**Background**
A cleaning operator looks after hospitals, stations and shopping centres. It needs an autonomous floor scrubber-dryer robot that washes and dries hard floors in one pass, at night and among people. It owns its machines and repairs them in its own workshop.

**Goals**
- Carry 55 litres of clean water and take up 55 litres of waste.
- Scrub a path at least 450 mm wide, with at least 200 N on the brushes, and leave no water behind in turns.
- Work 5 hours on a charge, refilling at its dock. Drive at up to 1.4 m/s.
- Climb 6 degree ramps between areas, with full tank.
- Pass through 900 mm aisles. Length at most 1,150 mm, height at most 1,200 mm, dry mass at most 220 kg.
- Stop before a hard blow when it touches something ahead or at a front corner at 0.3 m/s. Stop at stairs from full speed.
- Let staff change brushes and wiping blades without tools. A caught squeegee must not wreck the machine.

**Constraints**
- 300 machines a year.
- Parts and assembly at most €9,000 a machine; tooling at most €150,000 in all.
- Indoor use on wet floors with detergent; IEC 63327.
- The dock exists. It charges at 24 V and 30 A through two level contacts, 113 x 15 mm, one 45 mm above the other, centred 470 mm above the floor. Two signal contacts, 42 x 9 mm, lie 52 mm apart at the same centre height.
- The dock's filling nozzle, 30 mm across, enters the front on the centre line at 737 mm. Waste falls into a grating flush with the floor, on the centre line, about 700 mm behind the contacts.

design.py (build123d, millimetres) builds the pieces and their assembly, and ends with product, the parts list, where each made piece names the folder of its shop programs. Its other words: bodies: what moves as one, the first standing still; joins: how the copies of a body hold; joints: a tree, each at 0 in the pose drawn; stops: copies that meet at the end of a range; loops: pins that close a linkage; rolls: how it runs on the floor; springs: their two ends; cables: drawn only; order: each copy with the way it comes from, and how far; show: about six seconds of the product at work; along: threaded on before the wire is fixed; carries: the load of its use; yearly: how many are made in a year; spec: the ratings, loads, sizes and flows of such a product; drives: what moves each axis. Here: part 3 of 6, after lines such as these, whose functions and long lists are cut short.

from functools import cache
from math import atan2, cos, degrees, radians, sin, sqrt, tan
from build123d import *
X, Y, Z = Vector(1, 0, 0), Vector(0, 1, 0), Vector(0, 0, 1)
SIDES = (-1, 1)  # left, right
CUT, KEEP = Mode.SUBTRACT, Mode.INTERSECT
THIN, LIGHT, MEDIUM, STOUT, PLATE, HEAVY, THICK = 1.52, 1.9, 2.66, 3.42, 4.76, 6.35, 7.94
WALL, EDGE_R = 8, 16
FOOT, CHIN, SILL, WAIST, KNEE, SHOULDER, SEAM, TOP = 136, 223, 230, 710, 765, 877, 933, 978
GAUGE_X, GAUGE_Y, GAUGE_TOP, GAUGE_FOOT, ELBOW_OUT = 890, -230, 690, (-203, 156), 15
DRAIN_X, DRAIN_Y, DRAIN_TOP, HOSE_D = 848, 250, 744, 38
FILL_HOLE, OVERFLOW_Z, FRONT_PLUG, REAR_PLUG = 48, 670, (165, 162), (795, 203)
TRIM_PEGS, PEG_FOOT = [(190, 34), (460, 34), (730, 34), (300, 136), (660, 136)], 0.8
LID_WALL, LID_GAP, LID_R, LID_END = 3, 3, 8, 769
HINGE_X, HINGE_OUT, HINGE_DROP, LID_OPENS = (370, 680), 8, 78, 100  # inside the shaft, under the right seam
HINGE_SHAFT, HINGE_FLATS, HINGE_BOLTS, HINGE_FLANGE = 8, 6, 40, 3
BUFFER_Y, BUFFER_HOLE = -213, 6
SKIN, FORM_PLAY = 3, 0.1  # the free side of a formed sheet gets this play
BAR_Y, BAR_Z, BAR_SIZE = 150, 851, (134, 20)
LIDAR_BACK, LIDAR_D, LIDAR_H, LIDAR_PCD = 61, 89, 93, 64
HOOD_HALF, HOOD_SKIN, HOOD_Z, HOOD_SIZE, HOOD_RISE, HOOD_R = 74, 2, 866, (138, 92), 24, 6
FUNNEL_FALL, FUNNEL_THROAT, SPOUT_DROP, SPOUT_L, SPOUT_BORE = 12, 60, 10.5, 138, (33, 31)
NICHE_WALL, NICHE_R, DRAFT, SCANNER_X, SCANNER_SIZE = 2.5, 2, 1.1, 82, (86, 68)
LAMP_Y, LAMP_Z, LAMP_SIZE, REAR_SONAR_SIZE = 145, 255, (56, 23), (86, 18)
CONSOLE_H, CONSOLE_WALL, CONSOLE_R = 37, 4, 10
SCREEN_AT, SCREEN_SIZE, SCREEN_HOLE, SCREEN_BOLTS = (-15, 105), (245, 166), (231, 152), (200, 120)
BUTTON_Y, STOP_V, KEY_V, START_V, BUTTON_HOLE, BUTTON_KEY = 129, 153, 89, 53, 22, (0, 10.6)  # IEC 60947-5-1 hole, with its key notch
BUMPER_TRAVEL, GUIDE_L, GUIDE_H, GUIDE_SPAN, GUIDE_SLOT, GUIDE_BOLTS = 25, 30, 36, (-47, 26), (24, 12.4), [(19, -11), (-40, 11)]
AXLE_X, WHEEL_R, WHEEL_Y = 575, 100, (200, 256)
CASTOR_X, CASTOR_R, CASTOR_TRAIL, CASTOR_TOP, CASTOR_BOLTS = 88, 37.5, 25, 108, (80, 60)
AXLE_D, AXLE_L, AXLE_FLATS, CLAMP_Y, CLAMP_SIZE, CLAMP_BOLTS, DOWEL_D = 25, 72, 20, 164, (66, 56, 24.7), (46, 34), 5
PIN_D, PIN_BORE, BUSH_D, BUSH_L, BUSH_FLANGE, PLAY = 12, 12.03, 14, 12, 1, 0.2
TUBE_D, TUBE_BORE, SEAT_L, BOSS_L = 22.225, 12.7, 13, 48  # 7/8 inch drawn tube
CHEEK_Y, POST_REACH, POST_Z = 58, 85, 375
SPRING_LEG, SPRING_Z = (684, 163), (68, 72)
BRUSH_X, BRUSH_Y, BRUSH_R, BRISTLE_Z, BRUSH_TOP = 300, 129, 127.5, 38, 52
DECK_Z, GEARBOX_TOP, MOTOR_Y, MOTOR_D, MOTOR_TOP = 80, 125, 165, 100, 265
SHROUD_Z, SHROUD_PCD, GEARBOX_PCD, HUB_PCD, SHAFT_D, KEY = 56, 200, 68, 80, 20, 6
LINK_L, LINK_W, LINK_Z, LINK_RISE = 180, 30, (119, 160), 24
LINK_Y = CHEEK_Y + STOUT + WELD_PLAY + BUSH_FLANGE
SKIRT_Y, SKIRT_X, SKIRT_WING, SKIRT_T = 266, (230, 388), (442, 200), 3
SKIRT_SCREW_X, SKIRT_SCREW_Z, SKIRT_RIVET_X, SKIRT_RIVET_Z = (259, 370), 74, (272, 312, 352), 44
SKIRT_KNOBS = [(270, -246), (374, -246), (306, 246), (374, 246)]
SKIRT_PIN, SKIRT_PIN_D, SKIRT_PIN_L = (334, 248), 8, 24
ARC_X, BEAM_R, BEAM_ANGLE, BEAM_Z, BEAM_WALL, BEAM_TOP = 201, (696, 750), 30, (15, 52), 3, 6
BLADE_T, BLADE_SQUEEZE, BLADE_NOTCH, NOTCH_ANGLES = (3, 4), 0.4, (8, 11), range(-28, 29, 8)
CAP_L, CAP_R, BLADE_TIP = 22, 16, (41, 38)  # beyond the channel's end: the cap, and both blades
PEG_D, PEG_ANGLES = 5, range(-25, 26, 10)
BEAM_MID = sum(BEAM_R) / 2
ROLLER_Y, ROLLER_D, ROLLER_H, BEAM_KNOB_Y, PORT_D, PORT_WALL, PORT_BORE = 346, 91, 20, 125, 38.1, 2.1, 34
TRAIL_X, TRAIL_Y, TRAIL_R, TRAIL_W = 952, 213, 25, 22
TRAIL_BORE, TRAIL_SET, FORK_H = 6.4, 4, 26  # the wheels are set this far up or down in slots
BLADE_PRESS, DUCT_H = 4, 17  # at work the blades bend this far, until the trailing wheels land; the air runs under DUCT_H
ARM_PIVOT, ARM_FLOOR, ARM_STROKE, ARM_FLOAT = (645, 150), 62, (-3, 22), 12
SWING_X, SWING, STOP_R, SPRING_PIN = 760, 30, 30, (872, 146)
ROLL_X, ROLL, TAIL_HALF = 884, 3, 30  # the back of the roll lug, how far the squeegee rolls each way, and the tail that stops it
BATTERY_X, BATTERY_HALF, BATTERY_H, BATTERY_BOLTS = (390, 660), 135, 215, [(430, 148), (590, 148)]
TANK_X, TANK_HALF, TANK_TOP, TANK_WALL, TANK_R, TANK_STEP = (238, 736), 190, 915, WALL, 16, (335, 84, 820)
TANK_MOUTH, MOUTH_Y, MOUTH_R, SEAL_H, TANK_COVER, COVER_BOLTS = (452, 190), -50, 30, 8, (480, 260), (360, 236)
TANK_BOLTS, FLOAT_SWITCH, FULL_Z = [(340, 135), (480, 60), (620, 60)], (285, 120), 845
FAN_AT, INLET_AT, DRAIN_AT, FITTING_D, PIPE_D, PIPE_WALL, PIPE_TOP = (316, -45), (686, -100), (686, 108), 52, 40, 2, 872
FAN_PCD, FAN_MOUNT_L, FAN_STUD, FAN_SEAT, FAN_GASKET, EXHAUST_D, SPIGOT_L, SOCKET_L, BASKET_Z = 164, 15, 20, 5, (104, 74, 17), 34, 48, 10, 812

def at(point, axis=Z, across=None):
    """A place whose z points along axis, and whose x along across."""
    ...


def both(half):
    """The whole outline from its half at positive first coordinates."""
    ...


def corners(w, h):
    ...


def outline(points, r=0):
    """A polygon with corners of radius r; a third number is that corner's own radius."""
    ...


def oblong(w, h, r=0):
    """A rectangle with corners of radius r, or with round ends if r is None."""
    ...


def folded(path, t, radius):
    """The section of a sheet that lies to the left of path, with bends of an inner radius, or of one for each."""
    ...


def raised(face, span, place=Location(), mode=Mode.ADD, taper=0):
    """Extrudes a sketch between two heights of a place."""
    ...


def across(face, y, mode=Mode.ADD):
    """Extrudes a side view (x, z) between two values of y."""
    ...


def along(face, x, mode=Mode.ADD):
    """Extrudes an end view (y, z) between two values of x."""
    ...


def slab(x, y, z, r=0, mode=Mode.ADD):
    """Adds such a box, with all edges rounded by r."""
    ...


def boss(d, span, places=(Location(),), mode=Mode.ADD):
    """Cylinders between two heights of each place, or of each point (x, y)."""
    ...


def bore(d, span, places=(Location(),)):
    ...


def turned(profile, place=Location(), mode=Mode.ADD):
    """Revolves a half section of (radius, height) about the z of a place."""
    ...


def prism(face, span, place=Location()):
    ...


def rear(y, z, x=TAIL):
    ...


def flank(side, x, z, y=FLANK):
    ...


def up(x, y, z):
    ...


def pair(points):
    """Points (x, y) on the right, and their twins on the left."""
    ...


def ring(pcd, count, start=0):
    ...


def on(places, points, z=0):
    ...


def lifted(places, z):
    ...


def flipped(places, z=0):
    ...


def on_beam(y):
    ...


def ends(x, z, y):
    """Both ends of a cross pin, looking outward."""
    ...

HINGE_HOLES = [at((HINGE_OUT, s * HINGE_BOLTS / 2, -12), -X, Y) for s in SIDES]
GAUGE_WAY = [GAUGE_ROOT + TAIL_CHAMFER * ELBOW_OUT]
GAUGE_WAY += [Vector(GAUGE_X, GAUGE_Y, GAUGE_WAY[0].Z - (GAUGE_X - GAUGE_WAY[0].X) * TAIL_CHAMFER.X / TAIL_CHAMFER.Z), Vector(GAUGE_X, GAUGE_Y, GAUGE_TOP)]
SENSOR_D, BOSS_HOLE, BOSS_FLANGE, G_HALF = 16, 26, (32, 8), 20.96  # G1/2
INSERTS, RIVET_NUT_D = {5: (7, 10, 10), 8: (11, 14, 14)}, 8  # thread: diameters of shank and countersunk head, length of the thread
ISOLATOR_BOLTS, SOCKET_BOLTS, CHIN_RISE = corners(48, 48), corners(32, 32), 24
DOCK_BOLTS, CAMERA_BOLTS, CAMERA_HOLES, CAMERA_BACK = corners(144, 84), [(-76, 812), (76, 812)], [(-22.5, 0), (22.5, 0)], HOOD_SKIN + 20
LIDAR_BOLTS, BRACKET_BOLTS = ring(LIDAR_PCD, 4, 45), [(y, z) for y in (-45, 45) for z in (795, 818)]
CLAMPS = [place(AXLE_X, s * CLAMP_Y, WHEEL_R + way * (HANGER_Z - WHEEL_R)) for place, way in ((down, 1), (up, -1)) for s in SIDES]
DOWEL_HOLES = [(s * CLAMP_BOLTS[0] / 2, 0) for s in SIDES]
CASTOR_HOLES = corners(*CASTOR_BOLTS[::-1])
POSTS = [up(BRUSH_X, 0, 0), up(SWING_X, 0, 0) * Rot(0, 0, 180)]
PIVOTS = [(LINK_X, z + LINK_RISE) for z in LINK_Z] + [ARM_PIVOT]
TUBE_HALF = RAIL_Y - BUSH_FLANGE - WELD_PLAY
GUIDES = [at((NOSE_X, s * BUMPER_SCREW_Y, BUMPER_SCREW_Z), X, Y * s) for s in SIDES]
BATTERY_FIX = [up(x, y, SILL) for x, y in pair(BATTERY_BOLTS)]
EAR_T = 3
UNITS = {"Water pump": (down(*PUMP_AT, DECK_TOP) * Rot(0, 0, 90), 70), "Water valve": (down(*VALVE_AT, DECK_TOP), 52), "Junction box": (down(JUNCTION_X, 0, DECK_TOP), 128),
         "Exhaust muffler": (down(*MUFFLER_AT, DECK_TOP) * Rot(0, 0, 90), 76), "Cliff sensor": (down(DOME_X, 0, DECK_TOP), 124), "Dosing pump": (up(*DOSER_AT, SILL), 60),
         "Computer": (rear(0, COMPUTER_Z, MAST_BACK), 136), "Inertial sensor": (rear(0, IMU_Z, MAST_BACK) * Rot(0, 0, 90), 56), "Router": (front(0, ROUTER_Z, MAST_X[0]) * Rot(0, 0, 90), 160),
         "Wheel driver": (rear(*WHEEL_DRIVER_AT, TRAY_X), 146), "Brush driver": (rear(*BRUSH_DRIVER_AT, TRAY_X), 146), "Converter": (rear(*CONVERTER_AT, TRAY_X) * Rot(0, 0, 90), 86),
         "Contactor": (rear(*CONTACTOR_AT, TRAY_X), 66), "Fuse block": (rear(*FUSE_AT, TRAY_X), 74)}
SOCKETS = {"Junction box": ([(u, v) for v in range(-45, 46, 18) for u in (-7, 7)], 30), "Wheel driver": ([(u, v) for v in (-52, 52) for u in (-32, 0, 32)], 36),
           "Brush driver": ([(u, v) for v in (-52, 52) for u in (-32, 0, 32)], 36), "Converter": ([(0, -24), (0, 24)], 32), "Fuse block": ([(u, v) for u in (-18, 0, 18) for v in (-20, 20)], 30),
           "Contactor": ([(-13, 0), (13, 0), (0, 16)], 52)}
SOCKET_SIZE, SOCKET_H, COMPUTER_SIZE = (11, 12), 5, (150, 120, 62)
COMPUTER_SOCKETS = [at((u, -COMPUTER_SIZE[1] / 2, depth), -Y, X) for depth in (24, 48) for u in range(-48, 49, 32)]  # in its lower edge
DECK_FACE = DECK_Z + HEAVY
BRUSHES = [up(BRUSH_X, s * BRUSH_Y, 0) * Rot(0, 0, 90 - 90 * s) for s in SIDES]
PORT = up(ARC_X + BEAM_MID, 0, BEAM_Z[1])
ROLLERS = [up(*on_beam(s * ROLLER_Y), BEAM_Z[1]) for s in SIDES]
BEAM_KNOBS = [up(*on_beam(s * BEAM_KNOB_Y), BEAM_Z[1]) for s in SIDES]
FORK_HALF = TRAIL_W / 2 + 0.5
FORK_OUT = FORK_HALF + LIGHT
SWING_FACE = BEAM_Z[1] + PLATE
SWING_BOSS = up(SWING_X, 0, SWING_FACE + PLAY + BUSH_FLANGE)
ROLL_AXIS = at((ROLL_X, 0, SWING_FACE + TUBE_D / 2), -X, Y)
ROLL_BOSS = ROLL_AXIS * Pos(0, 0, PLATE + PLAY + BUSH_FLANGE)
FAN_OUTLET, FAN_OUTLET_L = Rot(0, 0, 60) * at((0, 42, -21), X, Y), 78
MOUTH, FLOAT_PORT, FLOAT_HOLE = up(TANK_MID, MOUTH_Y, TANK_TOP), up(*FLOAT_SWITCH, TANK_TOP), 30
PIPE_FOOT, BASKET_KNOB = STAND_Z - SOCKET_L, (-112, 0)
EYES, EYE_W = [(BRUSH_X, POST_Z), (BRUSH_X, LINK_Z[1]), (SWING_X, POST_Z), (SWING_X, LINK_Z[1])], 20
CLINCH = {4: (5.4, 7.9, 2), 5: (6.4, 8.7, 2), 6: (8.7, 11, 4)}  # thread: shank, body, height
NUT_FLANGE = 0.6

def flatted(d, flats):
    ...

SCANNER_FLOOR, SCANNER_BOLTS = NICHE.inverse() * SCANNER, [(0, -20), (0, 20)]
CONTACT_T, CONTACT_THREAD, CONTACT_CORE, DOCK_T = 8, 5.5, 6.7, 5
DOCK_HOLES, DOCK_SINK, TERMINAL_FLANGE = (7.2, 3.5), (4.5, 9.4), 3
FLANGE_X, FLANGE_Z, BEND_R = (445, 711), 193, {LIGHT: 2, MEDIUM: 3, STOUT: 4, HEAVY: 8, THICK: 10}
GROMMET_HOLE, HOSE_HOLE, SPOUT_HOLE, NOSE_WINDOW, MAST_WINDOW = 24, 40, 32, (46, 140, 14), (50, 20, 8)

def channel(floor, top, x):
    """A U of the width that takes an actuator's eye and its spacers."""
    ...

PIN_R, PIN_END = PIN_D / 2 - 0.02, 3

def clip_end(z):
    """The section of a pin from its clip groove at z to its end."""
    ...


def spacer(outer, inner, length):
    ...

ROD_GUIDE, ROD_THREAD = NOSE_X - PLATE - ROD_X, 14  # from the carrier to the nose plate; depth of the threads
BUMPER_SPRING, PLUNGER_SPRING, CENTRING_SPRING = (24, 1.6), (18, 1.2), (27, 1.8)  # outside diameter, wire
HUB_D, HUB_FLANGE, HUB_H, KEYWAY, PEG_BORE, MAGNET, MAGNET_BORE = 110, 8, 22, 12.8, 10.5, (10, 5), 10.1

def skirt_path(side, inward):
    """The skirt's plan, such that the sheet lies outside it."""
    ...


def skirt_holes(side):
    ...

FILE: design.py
def skirt_plate(side):
    y = sorted((side * SKIRT_Y, side * (SKIRT_Y + MEDIUM)))
    with BuildPart() as p:
        raised(folded(skirt_path(side, 0), MEDIUM, 7), (35, 98))
        across(Pos(334, 100) * oblong(34, 32, 3), y)
        across(Pos(334, 98) * oblong(14, 26, 3), y, CUT)
        for x in SKIRT_SCREW_X:
            across(Pos(x, SKIRT_SCREW_Z - 7) * oblong(6.6, 22, None), y, CUT)
        bore(4.2, (-1, 4), skirt_holes(side))
    return p.part


def skirt(side):
    with BuildPart() as p:
        raised(folded(skirt_path(side, SKIRT_T), SKIRT_T, 7 - SKIRT_T), (0, 53))
        bore(4.1, (-4, 1), skirt_holes(side))
    return p.part

def skirt_carrier(side):
    top = DECK_FACE + MEDIUM
    with BuildPart() as p:
        along(folded([(side * SKIRT_Y, 56), (side * SKIRT_Y, top), (side * 237, top)][::side], MEDIUM, BEND_R[MEDIUM]), (246, 383))
        bore(6.6, (DECK_FACE - 1, top + 1), [(x, y) for x, y in SKIRT_KNOBS if side * y > 0])
        bore(SKIRT_PIN_D + 0.6, (DECK_FACE - 1, top + 1), [(SKIRT_PIN[0], side * SKIRT_PIN[1])])
        bore(CLINCH[6][0], (-4, 1), [flank(side, x, SKIRT_SCREW_Z, SKIRT_Y) for x in SKIRT_SCREW_X])
    return p.part


def make_left_skirt_plate():
    return skirt_plate(-1)


def make_right_skirt_plate():
    return skirt_plate(1)


def make_left_skirt():
    return skirt(-1)


def make_right_skirt():
    return skirt(1)


def make_left_skirt_carrier():
    return skirt_carrier(-1)


def make_right_skirt_carrier():
    return skirt_carrier(1)


def make_skirt_strip():
    with BuildPart() as p:
        raised(oblong(140, 16, 3), (0, THIN))
        bore(4.1, (-1, 2), [(x - SKIRT_RIVET_X[1], 0) for x in SKIRT_RIVET_X])
    return p.part


# ---------------------------------------------------------------- squeegee
STOP_HEAD, WING_SLOT = 13, (88, 9, (36, 62))  # the slot: radius, width, angles
WING_GAP = 1.5  # between the tips of the beam plate's wings and the swing plate


def make_squeegee_arm():
    """Hangs on its actuator's pin by two slots, so that the squeegee rides up where the floor rises"""
    (px, pz), eye = ARM_PIVOT, LINK_Z[1]
    x0, x1 = SWING_X - 32, SWING_X + 46
    with BuildPart() as p:
        channel(ARM_FLOOR, 190, (px - 20, x1))
        across(outline([(x0, ARM_FLOOR - 1, 0), (x1, ARM_FLOOR - 1, 0), (x1, 100), (SWING_X + 14, eye + 16), (px - 19, pz + 18), (px - 19, pz - 14), (x0, 84)], 12), (-80, 80), KEEP)
        bore(TUBE_D + 0.2, (-80, 80), [flank(1, px, pz, 0)])
        across(Pos(SWING_X, eye - ARM_FLOAT / 2) * oblong(PIN_D + 0.3, PIN_D + ARM_FLOAT, None), (-80, 80), CUT)
        bore(TUBE_D + 0.2, (ARM_FLOOR - 1, ARM_FLOOR + 5), [(SWING_X, 0)])
        with BuildSketch(Plane.XY.offset(ARM_FLOOR)):
            reach = SWING - degrees(0.4 / STOP_R)
            SlotArc(Edge.make_circle(STOP_R, Plane((SWING_X, 0, 0)), -reach, reach), STOP_HEAD + 0.8)
        extrude(amount=STOUT, mode=CUT)
    return p.part


def make_swing_plate():
    """Carries the boss in which the squeegee rolls."""
    half = [(SWING_X - 26, TAIL_HALF, 20), (ROLL_X + 2, TAIL_HALF, 1)]
    with BuildPart() as p:
        raised(outline(half + [(x, -y, *r) for x, y, *r in reversed(half)], 10), (BEAM_Z[1], SWING_FACE))
        through = (BEAM_Z[1] - 1, SWING_FACE + 1)
        bore(PIN_D + 0.3, through, [(SWING_X, 0)])
        bore(8.2, through, [(SWING_X + STOP_R, 0)])
    return p.part


def make_beam_plate():
    """When an end of the squeegee catches, a wing's tip lands on the swing plate and spares the roll pin until the beam breaks away."""
    knob = on_beam(BEAM_KNOB_Y)[0]
    half = [(ROLL_X + 4, TAIL_HALF + 3, 2), (SWING_X + 4, TAIL_HALF + WING_GAP, 3), (SWING_X + 10, 86), (860, 158), (knob + 12, 158, 3), (knob + 20, 150, 3), (knob + 20, 62, 3), (knob + 2, 52), (898, 30)]
    with BuildPart() as p:
        raised(outline(half + [(x, -y, *r) for x, y, *r in reversed(half)], 10), (BEAM_Z[1], SWING_FACE))
        through = (BEAM_Z[1] - 1, SWING_FACE + 1)
        for s in SIDES:
            raised(oblong(49, 9, None), through, Pos(knob + 20, s * BEAM_KNOB_Y), CUT)
            with BuildSketch(Plane.XY.offset(BEAM_Z[1])):
                SlotArc(Edge.make_circle(WING_SLOT[0], Plane((SWING_X, 0, 0)), *sorted(s * angle for angle in WING_SLOT[2])), WING_SLOT[1])
            extrude(amount=PLATE, mode=CUT)
        bore(6.4, through, pair([SPRING_PIN]))
    return p.part


def make_roll_lug():
    """Stands on the beam plate, over the swing plate's tail, which its arch meets at each end of the roll"""
    drop, foot = TUBE_D / 2, TAIL_HALF + 3
    arch = drop * cos(radians(ROLL)) - TAIL_HALF * sin(radians(ROLL))
    with BuildPart() as p:
        raised(outline(both([(foot, arch, 0), (foot, drop, 0), (foot + 30, drop, 0), (foot + 30, drop - 8, 4), (16, -16, 14)])), (0, PLATE))
        bore(PIN_D + 0.3, (-1, PLATE + 1))
    return p.part


SWING_CLIP = PLATE + 2 * PLAY + 2 * BUSH_FLANGE + BOSS_L


def make_swing_pin():
    with BuildPart() as p:
        turned([(0, -4), (9, -4), (9, 0), (PIN_R, 0)] + clip_end(SWING_CLIP))
    return p.part


def arc_of(section, angle):
    """Sweeps a section of (radius, height) along the squeegee's curve."""
    revolve(Pos(ARC_X, 0, 0) * Rot(0, 0, -angle) * Plane.XZ.location * section, Axis((ARC_X, 0, 0), Z), 2 * angle)


def channel_section(r0, r1, z0, z1, wall, top):
    return [(r0, z0), (r0 + wall, z0), (r0 + wall, z1 - top), (r1 - wall, z1 - top), (r1 - wall, z0), (r1, z0), (r1, z1), (r0, z1)]


CORE_TOP, CORE_H = BEAM_Z[1] - BEAM_TOP, BEAM_Z[1] - BEAM_TOP - DUCT_H
BLADE_R = (BEAM_R[0] + BEAM_WALL, BEAM_R[1] - BEAM_WALL - BLADE_T[1])
BEAM_SECTION = channel_section(*BEAM_R, *BEAM_Z, BEAM_WALL, BEAM_TOP)
CORE_R = BLADE_R[0] + BLADE_T[0] - BLADE_SQUEEZE, BLADE_R[1] + BLADE_SQUEEZE
PEG_L, ROLLER_HEAD_HOLE = BEAM_R[1] - BEAM_R[0] - 2 * BEAM_WALL - 0.8, 20
BLADE_PEGS = [Pos(ARC_X, 0, CORE_TOP / 2) * Rot(0, 0, angle) * at((BEAM_MID, 0, 0), X, Y) for angle in PEG_ANGLES]
BEAM_ENDS = [Pos(ARC_X, 0, 0) * Rot(0, 0, s * BEAM_ANGLE) for s in SIDES]
CAP_SLOT = BLADE_R[1] - BLADE_T[0]
BLADE_BENDS = CAP_R - BEAM_WALL - BLADE_T[0], BEAM_WALL  # inner radii of the front blade in a cap
CORE_SECTION = [(CORE_R[0], DUCT_H), (CORE_R[1], DUCT_H), (CORE_R[1], CORE_TOP - 3), (CORE_R[1] - 1, CORE_TOP), (CORE_R[0] + 1, CORE_TOP), (CORE_R[0], CORE_TOP - 3)]


def make_squeegee_beam():
    with BuildPart() as p:
        arc_of(outline(BEAM_SECTION), BEAM_ANGLE)
        bore(PORT_BORE, (-BEAM_TOP - 1, 1), [PORT])
        bore(8, (-BEAM_TOP - 1, 1), ROLLERS)
        bore(9, (-BEAM_TOP - 1, 1), BEAM_KNOBS)
    return p.part


def make_blade_clamp():
    """Both blades hang on its pegs, and it drops out with them when the knobs are off. It is the low roof of the duct: 18 l/s of air sweep the floor at 17 m/s."""
    with BuildPart() as p:
        arc_of(outline(CORE_SECTION), BEAM_ANGLE)
        web = (-BEAM_TOP - CORE_H - 1, 0)
        bore(PORT_BORE, web, [PORT])
        bore(8, web, BEAM_KNOBS)
        bore(ROLLER_HEAD_HOLE, web, ROLLERS)
        bore(PEG_D + 0.1, (-PEG_L, PEG_L), BLADE_PEGS)
    return p.part


def make_blade_peg():
    with BuildPart() as p:
        boss(PEG_D, (-PEG_L / 2, PEG_L / 2))
    return p.part


def cap_plan(side):
    """In the plan of a cap, x is the radius on the beam's curve, and y runs on from the channel's end."""
    return outline([(BEAM_R[0], 0, 0), (BEAM_R[1], 0, 0), (BEAM_R[1], side * CAP_L, 1), (BEAM_R[0], side * CAP_L, CAP_R)])


def cap_pocket(side):
    front, back, wall = BLADE_R[0], BEAM_R[1] - BEAM_WALL, CAP_L - BEAM_WALL
    way = [(front, -9, 4), (back, -9, 4), (back, CAP_L + 12, 4), (CAP_SLOT - 8, CAP_L + 12, 4), (CAP_SLOT - 8, CAP_L + 1, 4), (CAP_SLOT, CAP_L + 1, 0), (CAP_SLOT, wall, BLADE_BENDS[1]), (front, wall, CAP_R - BEAM_WALL)]
    return outline([(x, side * y, r) for x, y, r in way])


def end_cap(side):
    """Closes the channel, and draws the front blade round to the rear one; both leave through one slot."""
    with BuildPart() as p:
        raised(cap_plan(side), BEAM_Z)
        raised(cap_pocket(side), (0, CORE_TOP), mode=CUT)
    return p.part


def make_left_end_cap():
    return end_cap(-1)


def make_right_end_cap():
    return end_cap(1)


def blade(k):
    r, t, wall = BLADE_R[k], BLADE_T[k], CAP_L - BEAM_WALL
    end = oblong(t, BLADE_TIP[k]).moved(Pos(r + t / 2, BLADE_TIP[k] / 2)) if k else folded([(CAP_SLOT, BLADE_TIP[k]), (CAP_SLOT, wall), (r, wall), (r, 0)], t, list(BLADE_BENDS[::-1]))
    arc_of(outline([(r, 0), (r + t, 0), (r + t, CORE_TOP), (r, CORE_TOP)]), BEAM_ANGLE)
    tip = prism(end, (0, CORE_TOP), BEAM_ENDS[1])
    add([tip, tip.mirror(Plane.XZ)])
    bore(PEG_D + 0.2, (-PEG_L, PEG_L), BLADE_PEGS)


def make_front_blade():
    """Its notches let water and air into the channel."""
    with BuildPart() as p:
        blade(0)
        for angle in NOTCH_ANGLES:
            raised(Pos(BLADE_R[0], 0) * oblong(12, BLADE_NOTCH[0]), (-1, BLADE_NOTCH[1]), Pos(ARC_X, 0) * Rot(0, 0, angle), CUT)
    return p.part


def make_rear_blade():
    with BuildPart() as p:
        blade(1)
    return p.part


PORT_H = 32


def make_suction_port():
    return spacer(PORT_D, PORT_D - 2 * PORT_WALL, PORT_H)


def make_trail_fork():
    """Its back is skewed to lie on the beam; turned over, it fits the other side."""
    out, reach = FORK_OUT, sqrt(BEAM_R[1] ** 2 - TRAIL_Y**2)
    back = lambda y: (ARC_X + reach - TRAIL_X - y * TRAIL_Y / reach, y)
    with BuildPart() as p:
        raised(folded([(11, out), back(out), back(-out), (11, -out)], LIGHT, BEND_R[LIGHT]), (-FORK_H / 2, FORK_H / 2))
        fillet(p.edges().filter_by(Axis.Y).group_by(Axis.X)[-1], 9)
        across(oblong(TRAIL_BORE, TRAIL_BORE + 2 * TRAIL_SET, None), (-20, 20), CUT)
    return p.part


TRAIL_SLEEVE = 10, TRAIL_BORE, 2 * FORK_HALF


def make_trail_sleeve():
    """The wheel turns on it, and its screw clamps it between the fork's cheeks at the height that levels the blades."""
    return spacer(*TRAIL_SLEEVE)


SLEEVE_FOOT, SLEEVE_H, SLEEVE_BORE = 4, 25, 8.4


def make_roller_sleeve():
    with BuildPart() as p:
        turned([(SLEEVE_BORE / 2, 0), (10, 0), (10, SLEEVE_FOOT), (PIN_R, SLEEVE_FOOT), (PIN_R, SLEEVE_H - 0.5), (PIN_R - 0.5, SLEEVE_H), (SLEEVE_BORE / 2, SLEEVE_H)])
    return p.part


# ---------------------------------------------------------------- standard parts
def hexagon(flats):
    with BuildSketch() as sketch:
        RegularPolygon(flats / 2, 6, major_radius=False)
    return sketch.sketch.face()


@cache
def cap_screw(d, length):
    head, key = {3: (5.5, 2.5), 4: (7, 3), 5: (8.5, 4), 6: (10, 5), 8: (13, 6)}[d]
    with BuildPart() as p:
        boss(d, (-length, 0))
        boss(head, (0, d))
        raised(hexagon(key), (d * 0.45, d), mode=CUT)
    return p.part


@cache
def button_screw(d, length):
    head, key = {3: (5.7, 2), 4: (7.6, 2.5), 5: (9.5, 3), 6: (10.5, 4), 8: (14, 5)}[d]
    h = 0.55 * d
    with BuildPart() as p:
        turned([(0, -length), (d / 2, -length), (d / 2, 0), (head / 2, 0), (head / 2, 0.15 * h), (0.45 * head, 0.4 * h), (0.22 * head, h), (0, h)])
        raised(hexagon(key * 0.9), (0.4 * h, h), mode=CUT)
    return p.part


def hex_screw(d, length, flats, h):
    with BuildPart() as p:
        boss(d, (-length, 0))
        raised(hexagon(flats), (0, h))
    return p.part


def countersunk_screw(d, length):
    head = 2.24 * d
    with BuildPart() as p:
        turned([(0, -length), (d / 2, -length), (d / 2, (d - head) / 2), (head / 2, 0), (0, 0)])
        raised(hexagon(2.5), (-1.8, 0), mode=CUT)
    return p.part


@cache
def tapping_screw(length):
    with BuildPart() as p:
        turned([(0, -length), (0.35, -length), (1.75, 2.8 - length), (1.75, 0), (3.3, 0), (3.3, 1.7), (2.25, 2.9), (0, 2.9)])
    return p.part


@cache
def nut(d, flats, h, dome=0):
    with BuildPart() as p:
        raised(hexagon(flats), (0, h))
        if dome:
            turned([(0, h), (6.1, h), (6.1, dome, 6), (0, dome)])
        bore(d, (0, 9.6 if dome else h))
    return p.part


@cache
def lock_nut(d):
    flats, h, top = {6: (10, 5.2, 7), 8: (13, 6.8, 9.2)}[d]
    with BuildPart() as p:
        raised(hexagon(flats), (0, h))
        turned([(0, h), (0.47 * flats, h), (0.4 * flats, top), (0, top)])
        bore(d, (0, top))
    return p.part


@cache
def clinch_nut(d):
    shank, body, h = CLINCH[d]
    with BuildPart() as p:
        boss(shank, (-0.9, 0))
        boss(body, (0, h))
        bore(d, (-0.9, h))
    return p.part


@cache
def e_clip(groove, outside, t):
    with BuildPart() as p:
        boss(outside, (0, t))
        bore(groove, (0, t))
        raised(outline([(0, -0.42 * groove), (outside, -0.6 * groove), (outside, 0.6 * groove), (0, 0.42 * groove)]), (0, t), mode=CUT)
    return p.part


RIVET_GRIP = MEDIUM + SKIRT_T + THIN


def make_rivet():
    with BuildPart() as p:
        turned([(0, 2.4), (2, 1.8), (3.5, 0), (2, 0), (2, -RIVET_GRIP), (3.5, -RIVET_GRIP), (2, -RIVET_GRIP - 1.8), (0, -RIVET_GRIP - 2.4)])
    return p.part


INSERT_FLOOR, BULGE = 1.5, (2.25, 2)  # the bulge's width and height


def insert_thread(thread, wall):
    """The thread begins behind the bulge."""
    return -wall - BULGE[1], -wall - BULGE[1] - INSERTS[thread][2]


@cache
def insert(thread, wall=WALL):
    """A closed-end rivet nut as set: its bulge grips the wall from behind, and squeezes the EPDM seal under its head, so the tank stays tight."""
    r, head = (d / 2 for d in INSERTS[thread][:2])
    start, end = insert_thread(thread, wall)
    back, foot = -wall - 0.1, end - INSERT_FLOOR
    with BuildPart() as p:
        turned([(0, 0), (head, 0), (r, r - head), (r, back), (r + BULGE[0], back), (r + BULGE[0], start), (r, start), (r, foot), (0, foot)])
        bore(thread + 0.6, (start, 0))
        bore(thread, (end, start))
    return p.part


def make_rivet_nut():
    """As set: its collar is bulged behind the lid's thin wall."""
    r, back = RIVET_NUT_D / 2, -LID_WALL - 0.1
    with BuildPart() as p:
        turned([(0, NUT_FLANGE), (r + 1.5, NUT_FLANGE), (r + 1.5, 0), (r, 0), (r, back), (r + 1.5, back), (r + 1.5, back - 1.4), (r - 0.2, back - 1.4), (r - 0.2, -13), (0, -13)])
        bore(5, (-11, NUT_FLANGE))
    return p.part


@cache
def bush(length):
    """A flanged polymer bush; the flange lies on z = 0."""
    with BuildPart() as p:
        r, outer = PIN_D / 2 + 0.03, BUSH_D / 2
        turned([(r, 0.3 - length), (r + 0.3, -length), (outer, -length), (outer, 0), (10, 0), (10, BUSH_FLANGE), (r + 0.4, BUSH_FLANGE), (r, BUSH_FLANGE - 0.4)])
    return p.part


def make_magnet():
    with BuildPart() as p:
        boss(MAGNET[0], (0, MAGNET[1]))
    return p.part


def dowel(d, length):
    with BuildPart() as p:
        boss(d, (0, length))
    return p.part


def star_knob(d, thread, stud):
    with BuildPart() as p:
        boss(d / 2 + 2, (0, 11))
        boss(d, (11, 20))
        bore(d * 0.42, (11, 20), ring(d * 1.18, 5))
        if stud:
            boss(thread, (-stud, 0))
        else:
            bore(thread, (0, 17))
    return p.part


def make_yellow_knob():
    with BuildPart() as p:
        turned([(0, 0), (13, 0), (11, 28, 5), (0, 28)])
        bore(8, (0, 17))
    return p.part


def make_spring_anchor():
    """A stud with a head, for the hook of a tension spring."""
    neck = SPRING_Z[1] - SWING_FACE + CENTRING_SPRING[0] / 2 + 1
    with BuildPart() as p:
        boss(6, (-13, neck))
        raised(hexagon(10), (0, 4))
        boss(14, (neck, neck + 2))
    return p.part


# ---------------------------------------------------------------- wheels
WHEEL_W, RIM_R = WHEEL_Y[1] - WHEEL_Y[0], 88


def make_hub_stator():
    """The shoulders at both ends of its flats keep it in the clamps."""
    middle, half = CLAMP_Y - WHEEL_Y[0], CLAMP_SIZE[1] / 2 + 0.3
    with BuildPart() as p:
        boss(AXLE_D, (-AXLE_L, 12))
        for s in SIDES:
            slab((-20, 20), (s * AXLE_FLATS / 2, s * 20), (middle - half, middle + half), mode=CUT)
        boss(152, (10, WHEEL_W - 14))
    return p.part


def make_hub_rotor():
    with BuildPart() as p:
        turned([(AXLE_D / 2 + 0.05, 0), (RIM_R, 0), (RIM_R, WHEEL_W), (62, WHEEL_W), (58, WHEEL_W - 5), (22, WHEEL_W - 5), (18, WHEEL_W - 1), (0, WHEEL_W - 1),
                (0, WHEEL_W - 13.5), (76.6, WHEEL_W - 13.5), (76.6, 9.5), (AXLE_D / 2 + 0.05, 9.5)])
        for k in range(5):
            raised(outline([(17, -4), (60, -14), (60, 14), (17, 4)]), (WHEEL_W - 6, WHEEL_W - 2), Rot(0, 0, 72 * k + 20))
        bore(6, (WHEEL_W - 3, WHEEL_W), ring(152, 6, 15))
    return p.part


def make_tyre():
    with BuildPart() as p:
        turned([(RIM_R, 0), (WHEEL_R, 0, 9), (WHEEL_R, WHEEL_W, 9), (RIM_R, WHEEL_W)])
    return p.part


def make_castor_plate():
    with BuildPart() as p:
        raised(oblong(80, 100, 8), (-4, 0))
        boss(24, (-16, -4))
        boss(36, (-19, -16))
        boss(64, (-9, -4))
        bore(9, (-4, 0), CASTOR_HOLES)
    return p.part


CASTOR_AXLE = flank(1, CASTOR_TRAIL, CASTOR_R - CASTOR_TOP, 0)


def make_castor_fork():
    with BuildPart() as p:
        boss(64, (-15.95, -9.05))
        boss(50, (-26, -15.95))
        across(outline([(-22, -25), (24, -25), (CASTOR_TRAIL + 14, CASTOR_R - CASTOR_TOP - 12), (CASTOR_TRAIL - 12, CASTOR_R - CASTOR_TOP - 12)], 4), (-3, 3))
        bore(24.1, (-16, -9))
        bore(37, (-19.5, -15.95))
        bore(10.1, (-4, 4), [CASTOR_AXLE])
    return p.part


def make_castor_wheel():
    """Both wheels on their axle."""
    with BuildPart() as p:
        boss(10, (-4, 4))
        for s in SIDES:
            turned([(0, s * 3.3), (CASTOR_R, s * 3.3, 6), (CASTOR_R, s * 25, 9), (0, s * 25)])
    return p.part


def make_end_roller():
    r, h = ROLLER_D / 2, ROLLER_H
    with BuildPart() as p:
        turned([(6.1, 0), (r, 0, 3), (r, h, 3), (31, h), (29, h - 5), (18, h - 5), (16, h), (6.1, h)])
    return p.part


def make_trail_wheel():
    w = TRAIL_W / 2
    with BuildPart() as p:
        turned([(5.1, -w), (TRAIL_R, -w, 7), (TRAIL_R, w, 7), (5.1, w)])
    return p.part


# ---------------------------------------------------------------- brush drive and lifts
def make_brush_gearbox():
    offset = MOTOR_Y - BRUSH_Y
    with BuildPart() as p:
        raised(Pos(0, offset / 2) * oblong(84, 84 + offset, None), (DECK_FACE, GEARBOX_TOP))
        boss(12, (DECK_FACE, GEARBOX_TOP - 4), [(x, offset + y) for x, y in ring(84, 3, 30)[:2] + [(0, 42)]])
        boss(44, (DECK_Z, DECK_FACE))
        bore(25.1, (DECK_Z, GEARBOX_TOP - 14))
        bore(31, (GEARBOX_TOP - 22.2, GEARBOX_TOP - 14))
        bore(6, (DECK_FACE, DECK_FACE + 14), ring(GEARBOX_PCD, 4, 45))
    return p.part


def make_brush_motor():
    with BuildPart() as p:
        turned([(0, GEARBOX_TOP), (MOTOR_D / 2, GEARBOX_TOP), (MOTOR_D / 2, MOTOR_TOP, 8), (0, MOTOR_TOP)], Pos(0, MOTOR_Y - BRUSH_Y))
    return p.part


def make_brush_shaft():
    seat = BRUSH_TOP + HUB_H
    with BuildPart() as p:
        turned([(0, BRUSH_TOP + 1), (SHAFT_D / 2, BRUSH_TOP + 1), (SHAFT_D / 2, seat), (12.5, seat), (12.5, GEARBOX_TOP - 22), (15, GEARBOX_TOP - 22), (15, GEARBOX_TOP - 14.2), (0, GEARBOX_TOP - 14.2)])
        slab((8, SHAFT_D / 2 + 2.5), (-KEY / 2, KEY / 2), (BRUSH_TOP + 3, seat - 2))  # DIN 6885 key
        bore(8, (BRUSH_TOP, BRUSH_TOP + 17))
    return p.part


def make_brush_back():
    with BuildPart() as p:
        turned([(20, BRISTLE_Z), (BRUSH_R - 2, BRISTLE_Z), (BRUSH_R - 2, BRUSH_TOP), (82, BRUSH_TOP), (78, BRUSH_TOP - 8), (64, BRUSH_TOP - 8), (58, BRUSH_TOP - 2), (20, BRUSH_TOP - 2)])
        bore(10, (BRISTLE_Z, BRUSH_TOP), ring(142, 8))
    return p.part


def make_brush_driver_plate():
    with BuildPart() as p:
        boss(HUB_D, (BRUSH_TOP - 2, BRUSH_TOP))
        bore(40, (BRUSH_TOP - 2, BRUSH_TOP))
        boss(10, (BRUSH_TOP, BRUSH_TOP + HUB_FLANGE), ring(HUB_PCD, 3))
    return p.part


def make_brush_bristles():
    with BuildPart() as p:
        turned([(78, 0), (BRUSH_R, 0), (BRUSH_R - 4, BRISTLE_Z), (80, BRISTLE_Z)])
        for k in range(36):
            raised(oblong(8, 2.5), (-1, BRISTLE_Z - 1), Rot(0, 0, 10 * k) * Pos(BRUSH_R - 2, 0), CUT)
    return p.part


ACTUATOR_L = POST_Z - LINK_Z[1]


def actuator_case(lift):
    """Hangs from its eye at the origin; the rod goes in by lift."""
    with BuildPart() as p:
        across(outline([(-13, -22, 0), (13, -22, 0), (13, 13), (-13, 13)], 12), (-EYE_W / 2, EYE_W / 2))
        raised(Pos(-21, 0) * oblong(86, 44, None), (-48, -20))
        boss(34, (-128, -48))
        boss(40, (-112, -48), [(-42, 0)])
        bore(20.1, (-128, lift - 100))
        bore(PIN_D + 0.1, (-12, 12), [flank(1, 0, 0, 0)])
    return p.part


def make_actuator_rod():
    """A spring in its end gives 8 mm each way, so that deck or squeegee floats over the floor, and adds 45 N to the deck's 200 N; the rod is drawn rigid"""
    with BuildPart() as p:
        boss(20, (20 - ACTUATOR_L, -102))
        boss(26, (14 - ACTUATOR_L, 34 - ACTUATOR_L))
        across(Pos(0, 6 - ACTUATOR_L) * oblong(26, 38, 12), (-EYE_W / 2, EYE_W / 2))
        bore(PIN_D + 0.1, (-12, 12), [flank(1, 0, -ACTUATOR_L, 0)])
    return p.part


# ---------------------------------------------------------------- air and water
def pipe(points, r, outer, inner, mode=Mode.ADD):
    """A tube along straight runs, with bends of radius r."""
    with BuildLine() as way:
        FilletPolyline(points, radius=r)
    mouth = Plane(points[0], z_dir=Vector(points[1]) - Vector(points[0]))
    sweep(Face(Wire.make_circle(outer / 2, mouth), [Wire.make_circle(inner / 2, mouth)]), way.wire(), mode=mode)


def barbed(d, wall, beyond):
    """A spigot whose barb catches behind a wall."""
    r, catch = d / 2, -wall - 0.5
    turned([(0, 0), (r, 0), (r, catch), (r + 0.3, catch), (r - 0.3, -wall - beyond), (0, -wall - beyond)])


def tank_fitting(spigot):
    """A socket for 40 mm pipe above; below, a spigot for 38 mm hose, or a short open end."""
    r, socket = FITTING_D / 2, PIPE_D / 2 + 0.05
    below = [(r, -23), (19, -23), (19, -SPIGOT_L), (16.5, -SPIGOT_L)] if spigot else [(r, -13), (16.5, -13)]
    with BuildPart() as p:
        turned([(socket, TANK_WALL + 3), (31, TANK_WALL + 3), (31, TANK_WALL), (r, TANK_WALL), *below, (16.5, -SOCKET_L), (socket, -SOCKET_L)])
    return p.part


def make_fitting_nut():
    with BuildPart() as p:
        boss(66, (-10, 0))
        bore(8, (-10, 0), ring(70, 6))
        bore(FITTING_D, (-10, 0))
    return p.part


def make_inlet_bend():
    """Its crown lies above the highest water, so nothing runs back to the squeegee."""
    with BuildPart() as p:
        pipe([(0, 0, -1), (0, 0, 23), (-56, 0, 23), (-76, 0, 3)], 23, PIPE_D + 5, PIPE_D - 2 * PIPE_WALL)
        boss(PIPE_D + 5, (-18, -1))
        bore(PIPE_D + 0.1, (-18, 0))
    return p.part


BALL_D, BALL_X, BALL_SEAT, BALL_FALL = 50, 66, (36, 18), 50
BALL_REST = BALL_SEAT[1] - sqrt(BALL_D**2 - BALL_SEAT[0] ** 2) / 2 - BALL_FALL


def make_float_valve():
    """Caps the fan's pipe. Air enters it only through the seat over the cage, which the ball shuts 25 mm above FULL_Z."""
    (seat, z), floor, cage = BALL_SEAT, BALL_REST - BALL_D / 2, Pos(BALL_X, 0)
    with BuildPart() as p:
        boss(PIPE_D + 6, (-18, z))
        raised(Pos(BALL_X / 2, 0) * oblong(BALL_X + 62, 62, None), (z, z + 26))
        boss(BALL_D + 10, (floor - 3, z), [cage])
        raised(Pos(BALL_X / 2, 0) * oblong(BALL_X + 56, 56, None), (z + 3, z + 23), mode=CUT)
        bore(BALL_D + 1, (floor, z), [cage])
        bore(seat, (floor - 4, z + 4), [cage])
        bore(PIPE_D + 0.1, (-18, 0))
        bore(PIPE_D - 2 * PIPE_WALL, (0, z + 4))
        for k in range(6):
            raised(oblong(12, 14), (floor + 8, z - 4), cage * Rot(0, 0, 60 * k) * Pos(BALL_D / 2 + 2, 0), CUT)
    return p.part


def make_float_ball():
    with BuildPart() as p:
        with Locations((BALL_X, 0, BALL_REST)):
            Sphere(BALL_D / 2)
    return p.part


COLLAR_T, COLLAR_SIZE = 12, (152, PIPE_D + 14)


def collar_outline():
    length, width = COLLAR_SIZE
    return Pos((width - length) / 2, 0) * oblong(length, width, 20)


def make_pipe_collar():
    """Cemented on the inlet pipe; the basket is screwed to it."""
    with BuildPart() as p:
        raised(collar_outline(), (0, COLLAR_T))
        bore(PIPE_D + 0.1, (0, COLLAR_T))
        bore(6, (0, COLLAR_T), [BASKET_KNOB])
    return p.part


def make_lid_seal():
    """Drawn free; the shut lid's cover squeezes its bead by 25 %."""
    w, h = TANK_MOUTH
    with BuildPart() as p:
        raised(oblong(w + 18, h + 18, MOUTH_R + 9), (0, SEAL_H))
        raised(oblong(w, h, MOUTH_R), (-TANK_WALL - 1, 0))
        raised(oblong(w - 4, h - 4, MOUTH_R - 2), (-TANK_WALL - 2, SEAL_H + 1), mode=CUT)
    return p.part


def make_vacuum_fan():
    """z = 0 is its inlet face. A hose takes its damp air to the muffler under the tail."""
    outer, inner = FAN_GASKET[0] / 2 + 1, FAN_GASKET[1] / 2
    seat = [(inner, 0), (inner, FAN_SEAT), (outer, FAN_SEAT), (outer, 0)]
    with BuildPart() as p:
        turned([(19.2, 0), *seat, (70, 0, 6), (70, -44, 6), (44, -44), (44, -80, 5), (0, -80), (0, -38), (64, -38), (64, -5), (19.2, -5)])
        for angle in (0, 120, 240):
            raised(oblong(30, 20, 6), (-EAR_T, 0), Rot(0, 0, angle) * Pos(FAN_PCD / 2 - 5, 0))
        bore(5.5, (-EAR_T, 0), ring(FAN_PCD, 3))
        boss(EXHAUST_D, (44, FAN_OUTLET_L), [FAN_OUTLET])
        bore(EXHAUST_D - 4, (10, FAN_OUTLET_L), [FAN_OUTLET])
    return p.part


def make_fan_gasket():
    """Drawn free; it is squeezed by a quarter. It is all that lies between fan and tank, so the fan floats on its mounts."""
    return spacer(*FAN_GASKET)


def make_fan_mount():
    with BuildPart() as p:
        boss(5, (0, FAN_STUD))
        boss(20, (-FAN_MOUNT_L, 0))
        bore(5, (-FAN_MOUNT_L, 9 - FAN_MOUNT_L))
    return p.part


def make_drain_valve():
    """Drawn shut, as at work. Its ball turns to the side port at the dock, or straight through to the drain hose."""
    with BuildPart() as p:
        boss(48, (-100, -26))
        boss(30, (-125, -100))
        side = at((0, 0, -76), -Y, X)
        boss(25, (0, 50), [side])
        slab((14, 46), (-24, 24), (-102, -52), 4)
        bore(38.1, (-SPIGOT_L, -26))
        bore(25, (-58, -26))
        bore(25, (-125, -94))
        bore(20, (18, 50), [side])
    return p.part


ELBOW_Z, ELBOW_REACH = 58, 62


def make_suction_elbow():
    with BuildPart() as p:
        pipe([(0, 0, 8), (0, 0, ELBOW_Z), (0, -ELBOW_REACH, ELBOW_Z)], 25, PORT_D + 7, PORT_D)
    return p.part


def make_hose_clamp():
    with BuildPart() as p:
        boss(PORT_D + 9, (10, 20))
        boss(10, (-12, 12), [at((PORT_D / 2 + 8, 0, 15), Y, X)])
        bore(PORT_D + 7, (0, 30))
    return p.part


HOSE_FOOT, HOSE_RIB = 215, 7


def make_drain_hose():
    r, cuff = HOSE_D / 2, DRAIN_TOP - 62
    ribs = [point for z in range(HOSE_FOOT, cuff - HOSE_RIB, HOSE_RIB) for point in ((r - 3, z), (r, z + HOSE_RIB / 2))]
    with BuildPart() as p:
        turned([(r - 5, HOSE_FOOT)] + ribs + [(r - 3, cuff), (r, cuff), (r, DRAIN_TOP - 14), (r + 1.5, DRAIN_TOP - 14), (r + 1.5, DRAIN_TOP - 4), (0, DRAIN_TOP - 4), (0, DRAIN_TOP - 16), (r - 5, DRAIN_TOP - 16)])
        turned([(0, 0), (24, 0, 3), (24, 12, 5), (0, 12)], rear(r - 1, DRAIN_TOP - 14, r - 8))
    return p.part


def make_hose_clip():
    with BuildPart() as p:
        barbed(8, WALL, 4)
        slab((-6, 6), (-9, 9), (0, 6))
        hose = at((7, 0, HOSE_D / 2 + 3), Y, X)
        boss(HOSE_D + 5, (-9, 9), [hose])
        bore(HOSE_D, (-10, 10), [hose])
        slab((-16, 30), (-10, 10), (HOSE_D / 2 + 9, 50), mode=CUT)
    return p.part


def make_trim_peg():
    with BuildPart() as p:
        barbed(8, WALL, 4)
        boss(28, (0, PEG_FOOT))
    return p.part


def make_level_tube():
    """Runs down to the lowest point of the tank; pulled off its upper elbow, it drains it."""
    foot, bend, top = GAUGE_WAY
    with BuildPart() as p:
        pipe([foot + (bend - foot).normalized() * 12, bend, top - Z * 12], 30, 16, 12)
    return p.part


def make_gauge_elbow():
    """Its barb points along y."""
    with BuildPart() as p:
        barbed(12, WALL, 4)
        boss(18, (0, 24))
        barb = at((0, 0, ELBOW_OUT), Y, X)
        boss(16, (0, 12), [barb])
        boss(12, (12, 28), [barb])
        bore(8, (-WALL - 4, 19))
        bore(7, (0, 28), [barb])
    return p.part


def grommet(hole, t, wall):
    r, inner = hole / 2, hole / 2 - wall
    with BuildPart() as p:
        turned([(inner, 2), (r + 2, 2), (r + 2, 0), (r, 0), (r, -t), (r + 1.5, -t), (r, -t - 2), (inner, -t - 2)])
    return p.part


def edge_guard(window, t):
    """A rubber channel round the cut edge of a cable window."""
    edge = lambda grow: oblong(window[0] + 2 * grow, window[1] + 2 * grow, window[2] + grow)
    with BuildPart() as p:
        raised(edge(1.5), (0, 1.5))
        raised(edge(0), (-t, 0))
        raised(edge(1), (-t - 1.5, -t))
        raised(edge(-2.5), (-t - 2, 2), mode=CUT)
    return p.part


SPOUT_BARB = 30


def make_drain_spout():
    with BuildPart() as p:
        barbed(SPOUT_HOLE, HEAVY, 12)
        boss(SPOUT_HOLE + 6, (0, 4))
        boss(24, (4, SPOUT_BARB))
        bore(19, (-HEAVY - 12, SPOUT_BARB))
    return p.part

def make_fill_grommet():
    """Its thin lip takes the slant of the spout."""
    r, lip = FILL_HOLE / 2, SPOUT_BORE[1] / 2 + 2.3
    with BuildPart() as p:
        turned([(r - 3, 3), (r + 4, 3), (r + 4, 0), (r, 0), (r, -WALL - 0.3), (r + 1.5, -WALL - 0.3), (r - 0.5, -WALL - 4), (r - 3, -WALL - 4), (r - 3, -5.5), (lip, -5), (lip, -3), (r - 3, -2.5)])
    return p.part


def weld_boss():
    """Its rim is spun into the tank's floor; inside it lies flush."""
    boss(BOSS_FLANGE[0], (0, BOSS_FLANGE[1]))
    boss(BOSS_HOLE, (-WALL, 0))


def make_outlet_boss():
    with BuildPart() as p:
        weld_boss()
        bore(G_HALF, (-WALL, BOSS_FLANGE[1]))
    return p.part


def make_overflow_pipe():
    """Vents the clean tank, and spills to the floor before the water reaches the fill port."""
    span = SILL - OVERFLOW_Z, 30
    with BuildPart() as p:
        weld_boss()
        boss(24, span)
        bore(20, span)
    return p.part


STRAINER_BARB = 30


def make_strainer():
    """Its cock shuts the tank off while the bowl is unscrewed."""
    face = BOSS_FLANGE[1]
    with BuildPart() as p:
        boss(G_HALF, (face - 13, face))
        boss(28, (face, face + 52))
        boss(10, (0, 22), [at((0, 0, face + 10), Y, X)])
        slab((-3, 3), (18, 23), (face + 4, face + 32))
        bore(12, (face - 13, face + 46))
        bore(8, (0, 15), [at((0, 0, STRAINER_BARB), -X, Y)])
    return p.part


def make_drain_plug():
    with BuildPart() as p:
        barbed(12, WALL, 4)
        boss(18, (0, 3))
    return p.part


def make_lid_buffer():
    with BuildPart() as p:
        barbed(BUFFER_HOLE, LID_WALL, 3)
        boss(12, (0, LID_GAP))
    return p.part


def make_float_switch():
    with BuildPart() as p:
        barbed(FLOAT_HOLE, TANK_WALL, 4)
        boss(FLOAT_HOLE + 8, (0, 5))
        boss(8, (FULL_Z - TANK_TOP - 24, 0))
        boss(26, (FULL_Z - TANK_TOP - 20, FULL_Z - TANK_TOP + 6))
    return p.part


CANISTER, CANISTER_CAP = (280, 98, 76), (240, 49, 14)


def make_detergent_canister():
    """Lifts out under the open lid."""
    with BuildPart() as p:
        slab(*[(0, size) for size in CANISTER], 10)
        boss(44, (CANISTER[2], CANISTER[2] + CANISTER_CAP[2]), [CANISTER_CAP[:2]])
    return p.part


def make_level_sensor():
    with BuildPart() as p:
        barbed(SENSOR_D, WALL, 8)
        boss(22, (0, 22))
    return p.part


def make_nozzle():
    with BuildPart() as p:
        boss(10, (-22, 0))
        raised(hexagon(14), (0, 6))
        barb = at((0, 0, 12), -X, Y)
        boss(12, (6, 18))
        boss(9, (0, 16), [barb])
        bore(6, (-22, 14))
        bore(5, (0, 16), [barb])
    return p.part


def make_bubble_level():
    with BuildPart() as p:
        boss(17, (0, 4))
    return p.part


# ---------------------------------------------------------------- electrics
def eared(name, w, h, depth, r=4):
    """A unit's case on a foot that has two screw holes."""
    span = UNITS[name][1]
    raised(oblong(min(w, 40), span + 12, 4), (0, EAR_T))
    raised(oblong(w, h, r), (0, depth))
    bore(4.5, (0, EAR_T), [(0, -span / 2), (0, span / 2)])
    for spot in SOCKETS.get(name, [[]])[0]:
        raised(oblong(*SOCKET_SIZE, 2), (0, depth + SOCKET_H), Pos(spot))


def finned(name, w, h, depth):
    with BuildPart() as p:
        eared(name, w, h, depth)
        for k in range(-3, 4):
            slab((k * w / 9 - 3, k * w / 9 + 3), (22 - h / 2, h / 2 - 22), (depth - 8, depth), mode=CUT)
    return p.part


def cased(name, w, h, depth, r=4):
    with BuildPart() as p:
        eared(name, w, h, depth, r)
    return p.part


def make_water_pump():
    with BuildPart() as p:
        eared("Water pump", 46, 52, 50, 8)
        boss(42, (-50, -20), [at((0, 0, 27), X, Y)])
    return p.part


MUFFLER_SPIGOT = 26


def make_exhaust_muffler():
    with BuildPart() as p:
        eared("Exhaust muffler", 52, 58, 68)
        boss(EXHAUST_D, (-MUFFLER_SPIGOT, 0))
        boss(8, (0, 31), [at((u, 0, 54), -Y, X) for u in (-14, 14)])
        bore(EXHAUST_D - 4, (-MUFFLER_SPIGOT, 68))
    return p.part


def make_computer():
    with BuildPart() as p:
        add(finned("Computer", *COMPUTER_SIZE))
        for place in COMPUTER_SOCKETS:
            raised(oblong(*SOCKET_SIZE, 2), (0, SOCKET_H), place)
    return p.part


CLIFF_AIM = 25  # below level
CLIFF_EYE = Pos(0, 0, 44) * Rot(0, CLIFF_AIM - 90, 0)


def make_cliff_sensor():
    """Its lens looks forward between column and bumper, and sees the floor 320 to 700 mm ahead of the castor; a stop from 1.4 m/s takes 550. The depth camera is the second channel."""
    with BuildPart() as p:
        eared("Cliff sensor", 44, 56, 56, 20)
        turned([(0, 56), (22, 56), (22, 82, 21), (0, 82)])
        boss(18, (0, 30), [CLIFF_EYE])
        bore(13, (28.5, 30), [CLIFF_EYE])
    return p.part


TERMINALS = [up(BATTERY_X[1] - 18, y, SILL + BATTERY_H) for y in range(-56, 21, 19)]  # plus: load, charger; minus: charger, load; CAN
DOCK_TERMINALS = [up(BATTERY_X[0] + 20, s * 122, SILL + BATTERY_H) for s in SIDES]  # plus, minus


def make_battery():
    with BuildPart() as p:
        slab(BATTERY_X, (-BATTERY_HALF, BATTERY_HALF), (SILL, SILL + BATTERY_H), 4)
        slab((BATTERY_X[0] + 16, BATTERY_X[1] - 56), (-BATTERY_HALF - 24, BATTERY_HALF + 24), (SILL, SILL + EAR_T))
        bore(6.6, (0, EAR_T), BATTERY_FIX)
        boss(16, (0, 5), TERMINALS + DOCK_TERMINALS)
    return p.part


def make_lidar_base():
    with BuildPart() as p:
        ribs = [(LIDAR_D / 2 + out, z + rise) for z in range(4, 20, 4) for out, rise in ((1, -1), (0, 0), (1, 1))]
        turned([(0, 0), (LIDAR_D / 2 + 1, 0), *ribs, (LIDAR_D / 2 + 1, 20), (0, 20)])
        bore(4, (0, 10), LIDAR_BOLTS)
    return p.part


def make_lidar_window():
    with BuildPart() as p:
        boss(LIDAR_D, (20, LIDAR_H - 9))
    return p.part


def make_lidar_cap():
    with BuildPart() as p:
        turned([(0, LIDAR_H - 9), (LIDAR_D / 2, LIDAR_H - 9), (LIDAR_D / 2, LIDAR_H, 1.5), (0, LIDAR_H)])
    return p.part


def make_low_lidar():
    """Its dark window fills the height of the cove."""
    r, h = SCANNER_SIZE[0] / 2, SCANNER_SIZE[1]
    with BuildPart() as p:
        turned([(0, 0), (r, 0), (r, h, 1), (0, h)])
        bore(4, (0, 9), SCANNER_BOLTS)
    return p.part


def make_depth_camera():
    with BuildPart() as p:
        raised(oblong(84, 14, 2), (-CAMERA_BACK, -HOOD_SKIN - 0.8))
        bore(3, (-CAMERA_BACK, 6 - CAMERA_BACK), CAMERA_HOLES)
    return p.part


def make_colour_camera():
    with BuildPart() as p:
        turned([(0, -12), (9, -12), (9, 2), (11.5, 2), (10.5, 9), (6.5, 9), (5, 7), (0, 8)])
        raised(outline(both([(13, -6), (18, 15)]), 4), (0, 2))
    return p.part


def oval(size, depth):
    """Snaps into a panel by a hook on each long side."""
    w, h = size[0] - 5.3, size[1] - 5.3
    with BuildPart() as p:
        raised(oblong(*size, None), (0, 2))
        chamfer(p.faces().sort_by(Axis.Z)[-1].edges(), 0.8)
        raised(oblong(w, h, None), (-depth, 0))
        along(outline(both([(h / 2, -SKIN - 4), (h / 2 + 0.7, -SKIN - 0.4)])), (-5, 5))
    return p.part


def sonar(size):
    pitch = size[0] - 27
    with BuildPart() as p:
        add(oval(size, 12))
        bore(12, (1.5, 2), [(-pitch / 2, 0), (pitch / 2, 0)])
    return p.part


def make_tail_lamp():
    return oval(LAMP_SIZE, 12)


def make_light_bar():
    return oval(BAR_SIZE, 9)


def make_touchscreen():
    with BuildPart() as p:
        raised(oblong(*SCREEN_SIZE, 5), (0, 2.5))
        raised(oblong(218, 136, 1), (2, 3), mode=CUT)
        raised(oblong(SCREEN_HOLE[0] - 2, SCREEN_HOLE[1] - 2, 4), (-26, 0))
        boss(10, (-CONSOLE_H, -26), corners(*SCREEN_BOLTS))
        bore(4, (-CONSOLE_H, 10 - CONSOLE_H), corners(*SCREEN_BOLTS))
    return p.part


def panel_switch(head):
    """For a 22 mm panel hole."""
    turned([(0, -34), (10, -34), (10, -14), (BUTTON_HOLE / 2, -14), (BUTTON_HOLE / 2, 0)] + head)
    boss(3.2, (-3, 0), [BUTTON_KEY])


def make_stop_button():
    with BuildPart() as p:
        panel_switch([(14, 0), (14, 5), (9, 6), (9, 11), (17, 11), (17, 21, 4), (0, 22)])
    return p.part


def make_key_switch():
    with BuildPart() as p:
        panel_switch([(14, 0), (14, 3), (10, 5), (10, 9), (0, 9)])
        slab((-1, 1), (-5, 5), (5, 9), mode=CUT)
    return p.part


def make_start_button():
    with BuildPart() as p:
        panel_switch([(12.5, 0), (12.5, 2), (9, 3), (9, 2), (7.5, 2), (7.5, 3), (0, 3)])
    return p.part


def make_grip_button():
    with BuildPart() as p:
        barbed(16, CONSOLE_WALL, 12)
        turned([(0, 0), (12, 0), (11, 4), (7, 4), (7, 7, 2), (0, 7)])
    return p.part


def make_grip_cap():
    with BuildPart() as p:
        barbed(8, CONSOLE_WALL, 3)
        turned([(0, 0), (6, 0), (5, 1.5), (0, 2)])
    return p.part


def make_isolator():
    """The switch body, behind the cover."""
    with BuildPart() as p:
        raised(oblong(58, 58, 5), (-SKIN - 34, -SKIN - FORM_PLAY))
        bore(4, (-SKIN - 10, -SKIN), ISOLATOR_BOLTS)
        bore(12, (-SKIN - 10, -SKIN))
    return p.part


def make_isolator_handle():
    with BuildPart() as p:
        boss(12, (-SKIN - 10, 0))
        turned([(0, 0), (26, 0), (24, 12), (0, 12)])
        raised(oblong(48, 14, 4), (12, 28))
    return p.part


def make_charge_socket():
    with BuildPart() as p:
        raised(oblong(42, 42, 5), (-SKIN - 6, -SKIN - FORM_PLAY))
        turned([(0, -32), (14.8, -32), (14.8, 9, 2), (0, 9)])
        bore(4, (-SKIN - 6, -SKIN), SOCKET_BOLTS)
    return p.part


def make_terminal_bush():
    """Carries the screw's clamp past the plastic; the cable is crimped to its flange."""
    with BuildPart() as p:
        turned([(2.15, -DOCK_T), (3.5, -DOCK_T), (3.5, 0), (6, 0), (6, TERMINAL_FLANGE), (2.15, TERMINAL_FLANGE)])
    return p.part


PROX_L = 44


def make_bumper_switch():
    """z = 0 is its face. It conducts only while it sees the cone's disc, so a cut lead stops the robot too."""
    with BuildPart() as p:
        boss(12, (-PROX_L, 0))
    return p.part


def make_hinge_barrel():
    """z = 0 is the shoulder of its shaft, and x points to the wall."""
    with BuildPart() as p:
        boss(14, (-23, -1))
        slab((HINGE_OUT - HINGE_FLANGE, HINGE_OUT), (-HINGE_BOLTS / 2 - 8, HINGE_BOLTS / 2 + 8), (-23, -1))
        bore(HINGE_SHAFT + 0.04, (-21, 0))
        bore(5.5, (-1, HINGE_FLANGE + 1), HINGE_HOLES)
    return p.part


def make_hinge_shaft():
    with BuildPart() as p:
        boss(HINGE_SHAFT, (-20.9, 0))
        boss(11, (-0.95, 0))
        raised(flatted(HINGE_SHAFT, HINGE_FLATS), (0, 7))
    return p.part


# ---------------------------------------------------------------- places of small parts
def clips(pins):
    half, places = pins
    return [end * Rot(0, 0, 90) for x, z in places for end in ends(x, z, half)]


def crosswise(places):
    return [flank(1, x, z, 0) for x, z in places]


HERE = Location()
PIVOT_BUSHES = [end for x, z in PIVOTS for end in ends(x, z, TUBE_HALF)]
LINK_BUSHES = flipped([end for z in LINK_Z for end in ends(BRUSH_X, z, LINK_Y)])
SWING_BUSHES = [end for place in (SWING_BOSS, ROLL_BOSS) for end in flipped([place]) + lifted([place], BOSS_L)]
SWING_PINS = [up(SWING_X, 0, BEAM_Z[1]) * Rot(0, 0, 180), ROLL_AXIS * Rot(0, 0, 90)]
SPACERS = [end for x, z in EYES for end in ends(x, z, EYE_W / 2 + 0.3)]
ACTUATORS = lifted(POSTS, POST_Z)
RODS, CONES = lifted(GUIDES, -PLATE - ROD_GUIDE), lifted(GUIDES, GUIDE_L)
DOWELS = on(CLAMPS[2:], DOWEL_HOLES, 8)
MAGNETS = on(BRUSHES, ring(HUB_PCD, 3, 60), BRUSH_TOP)
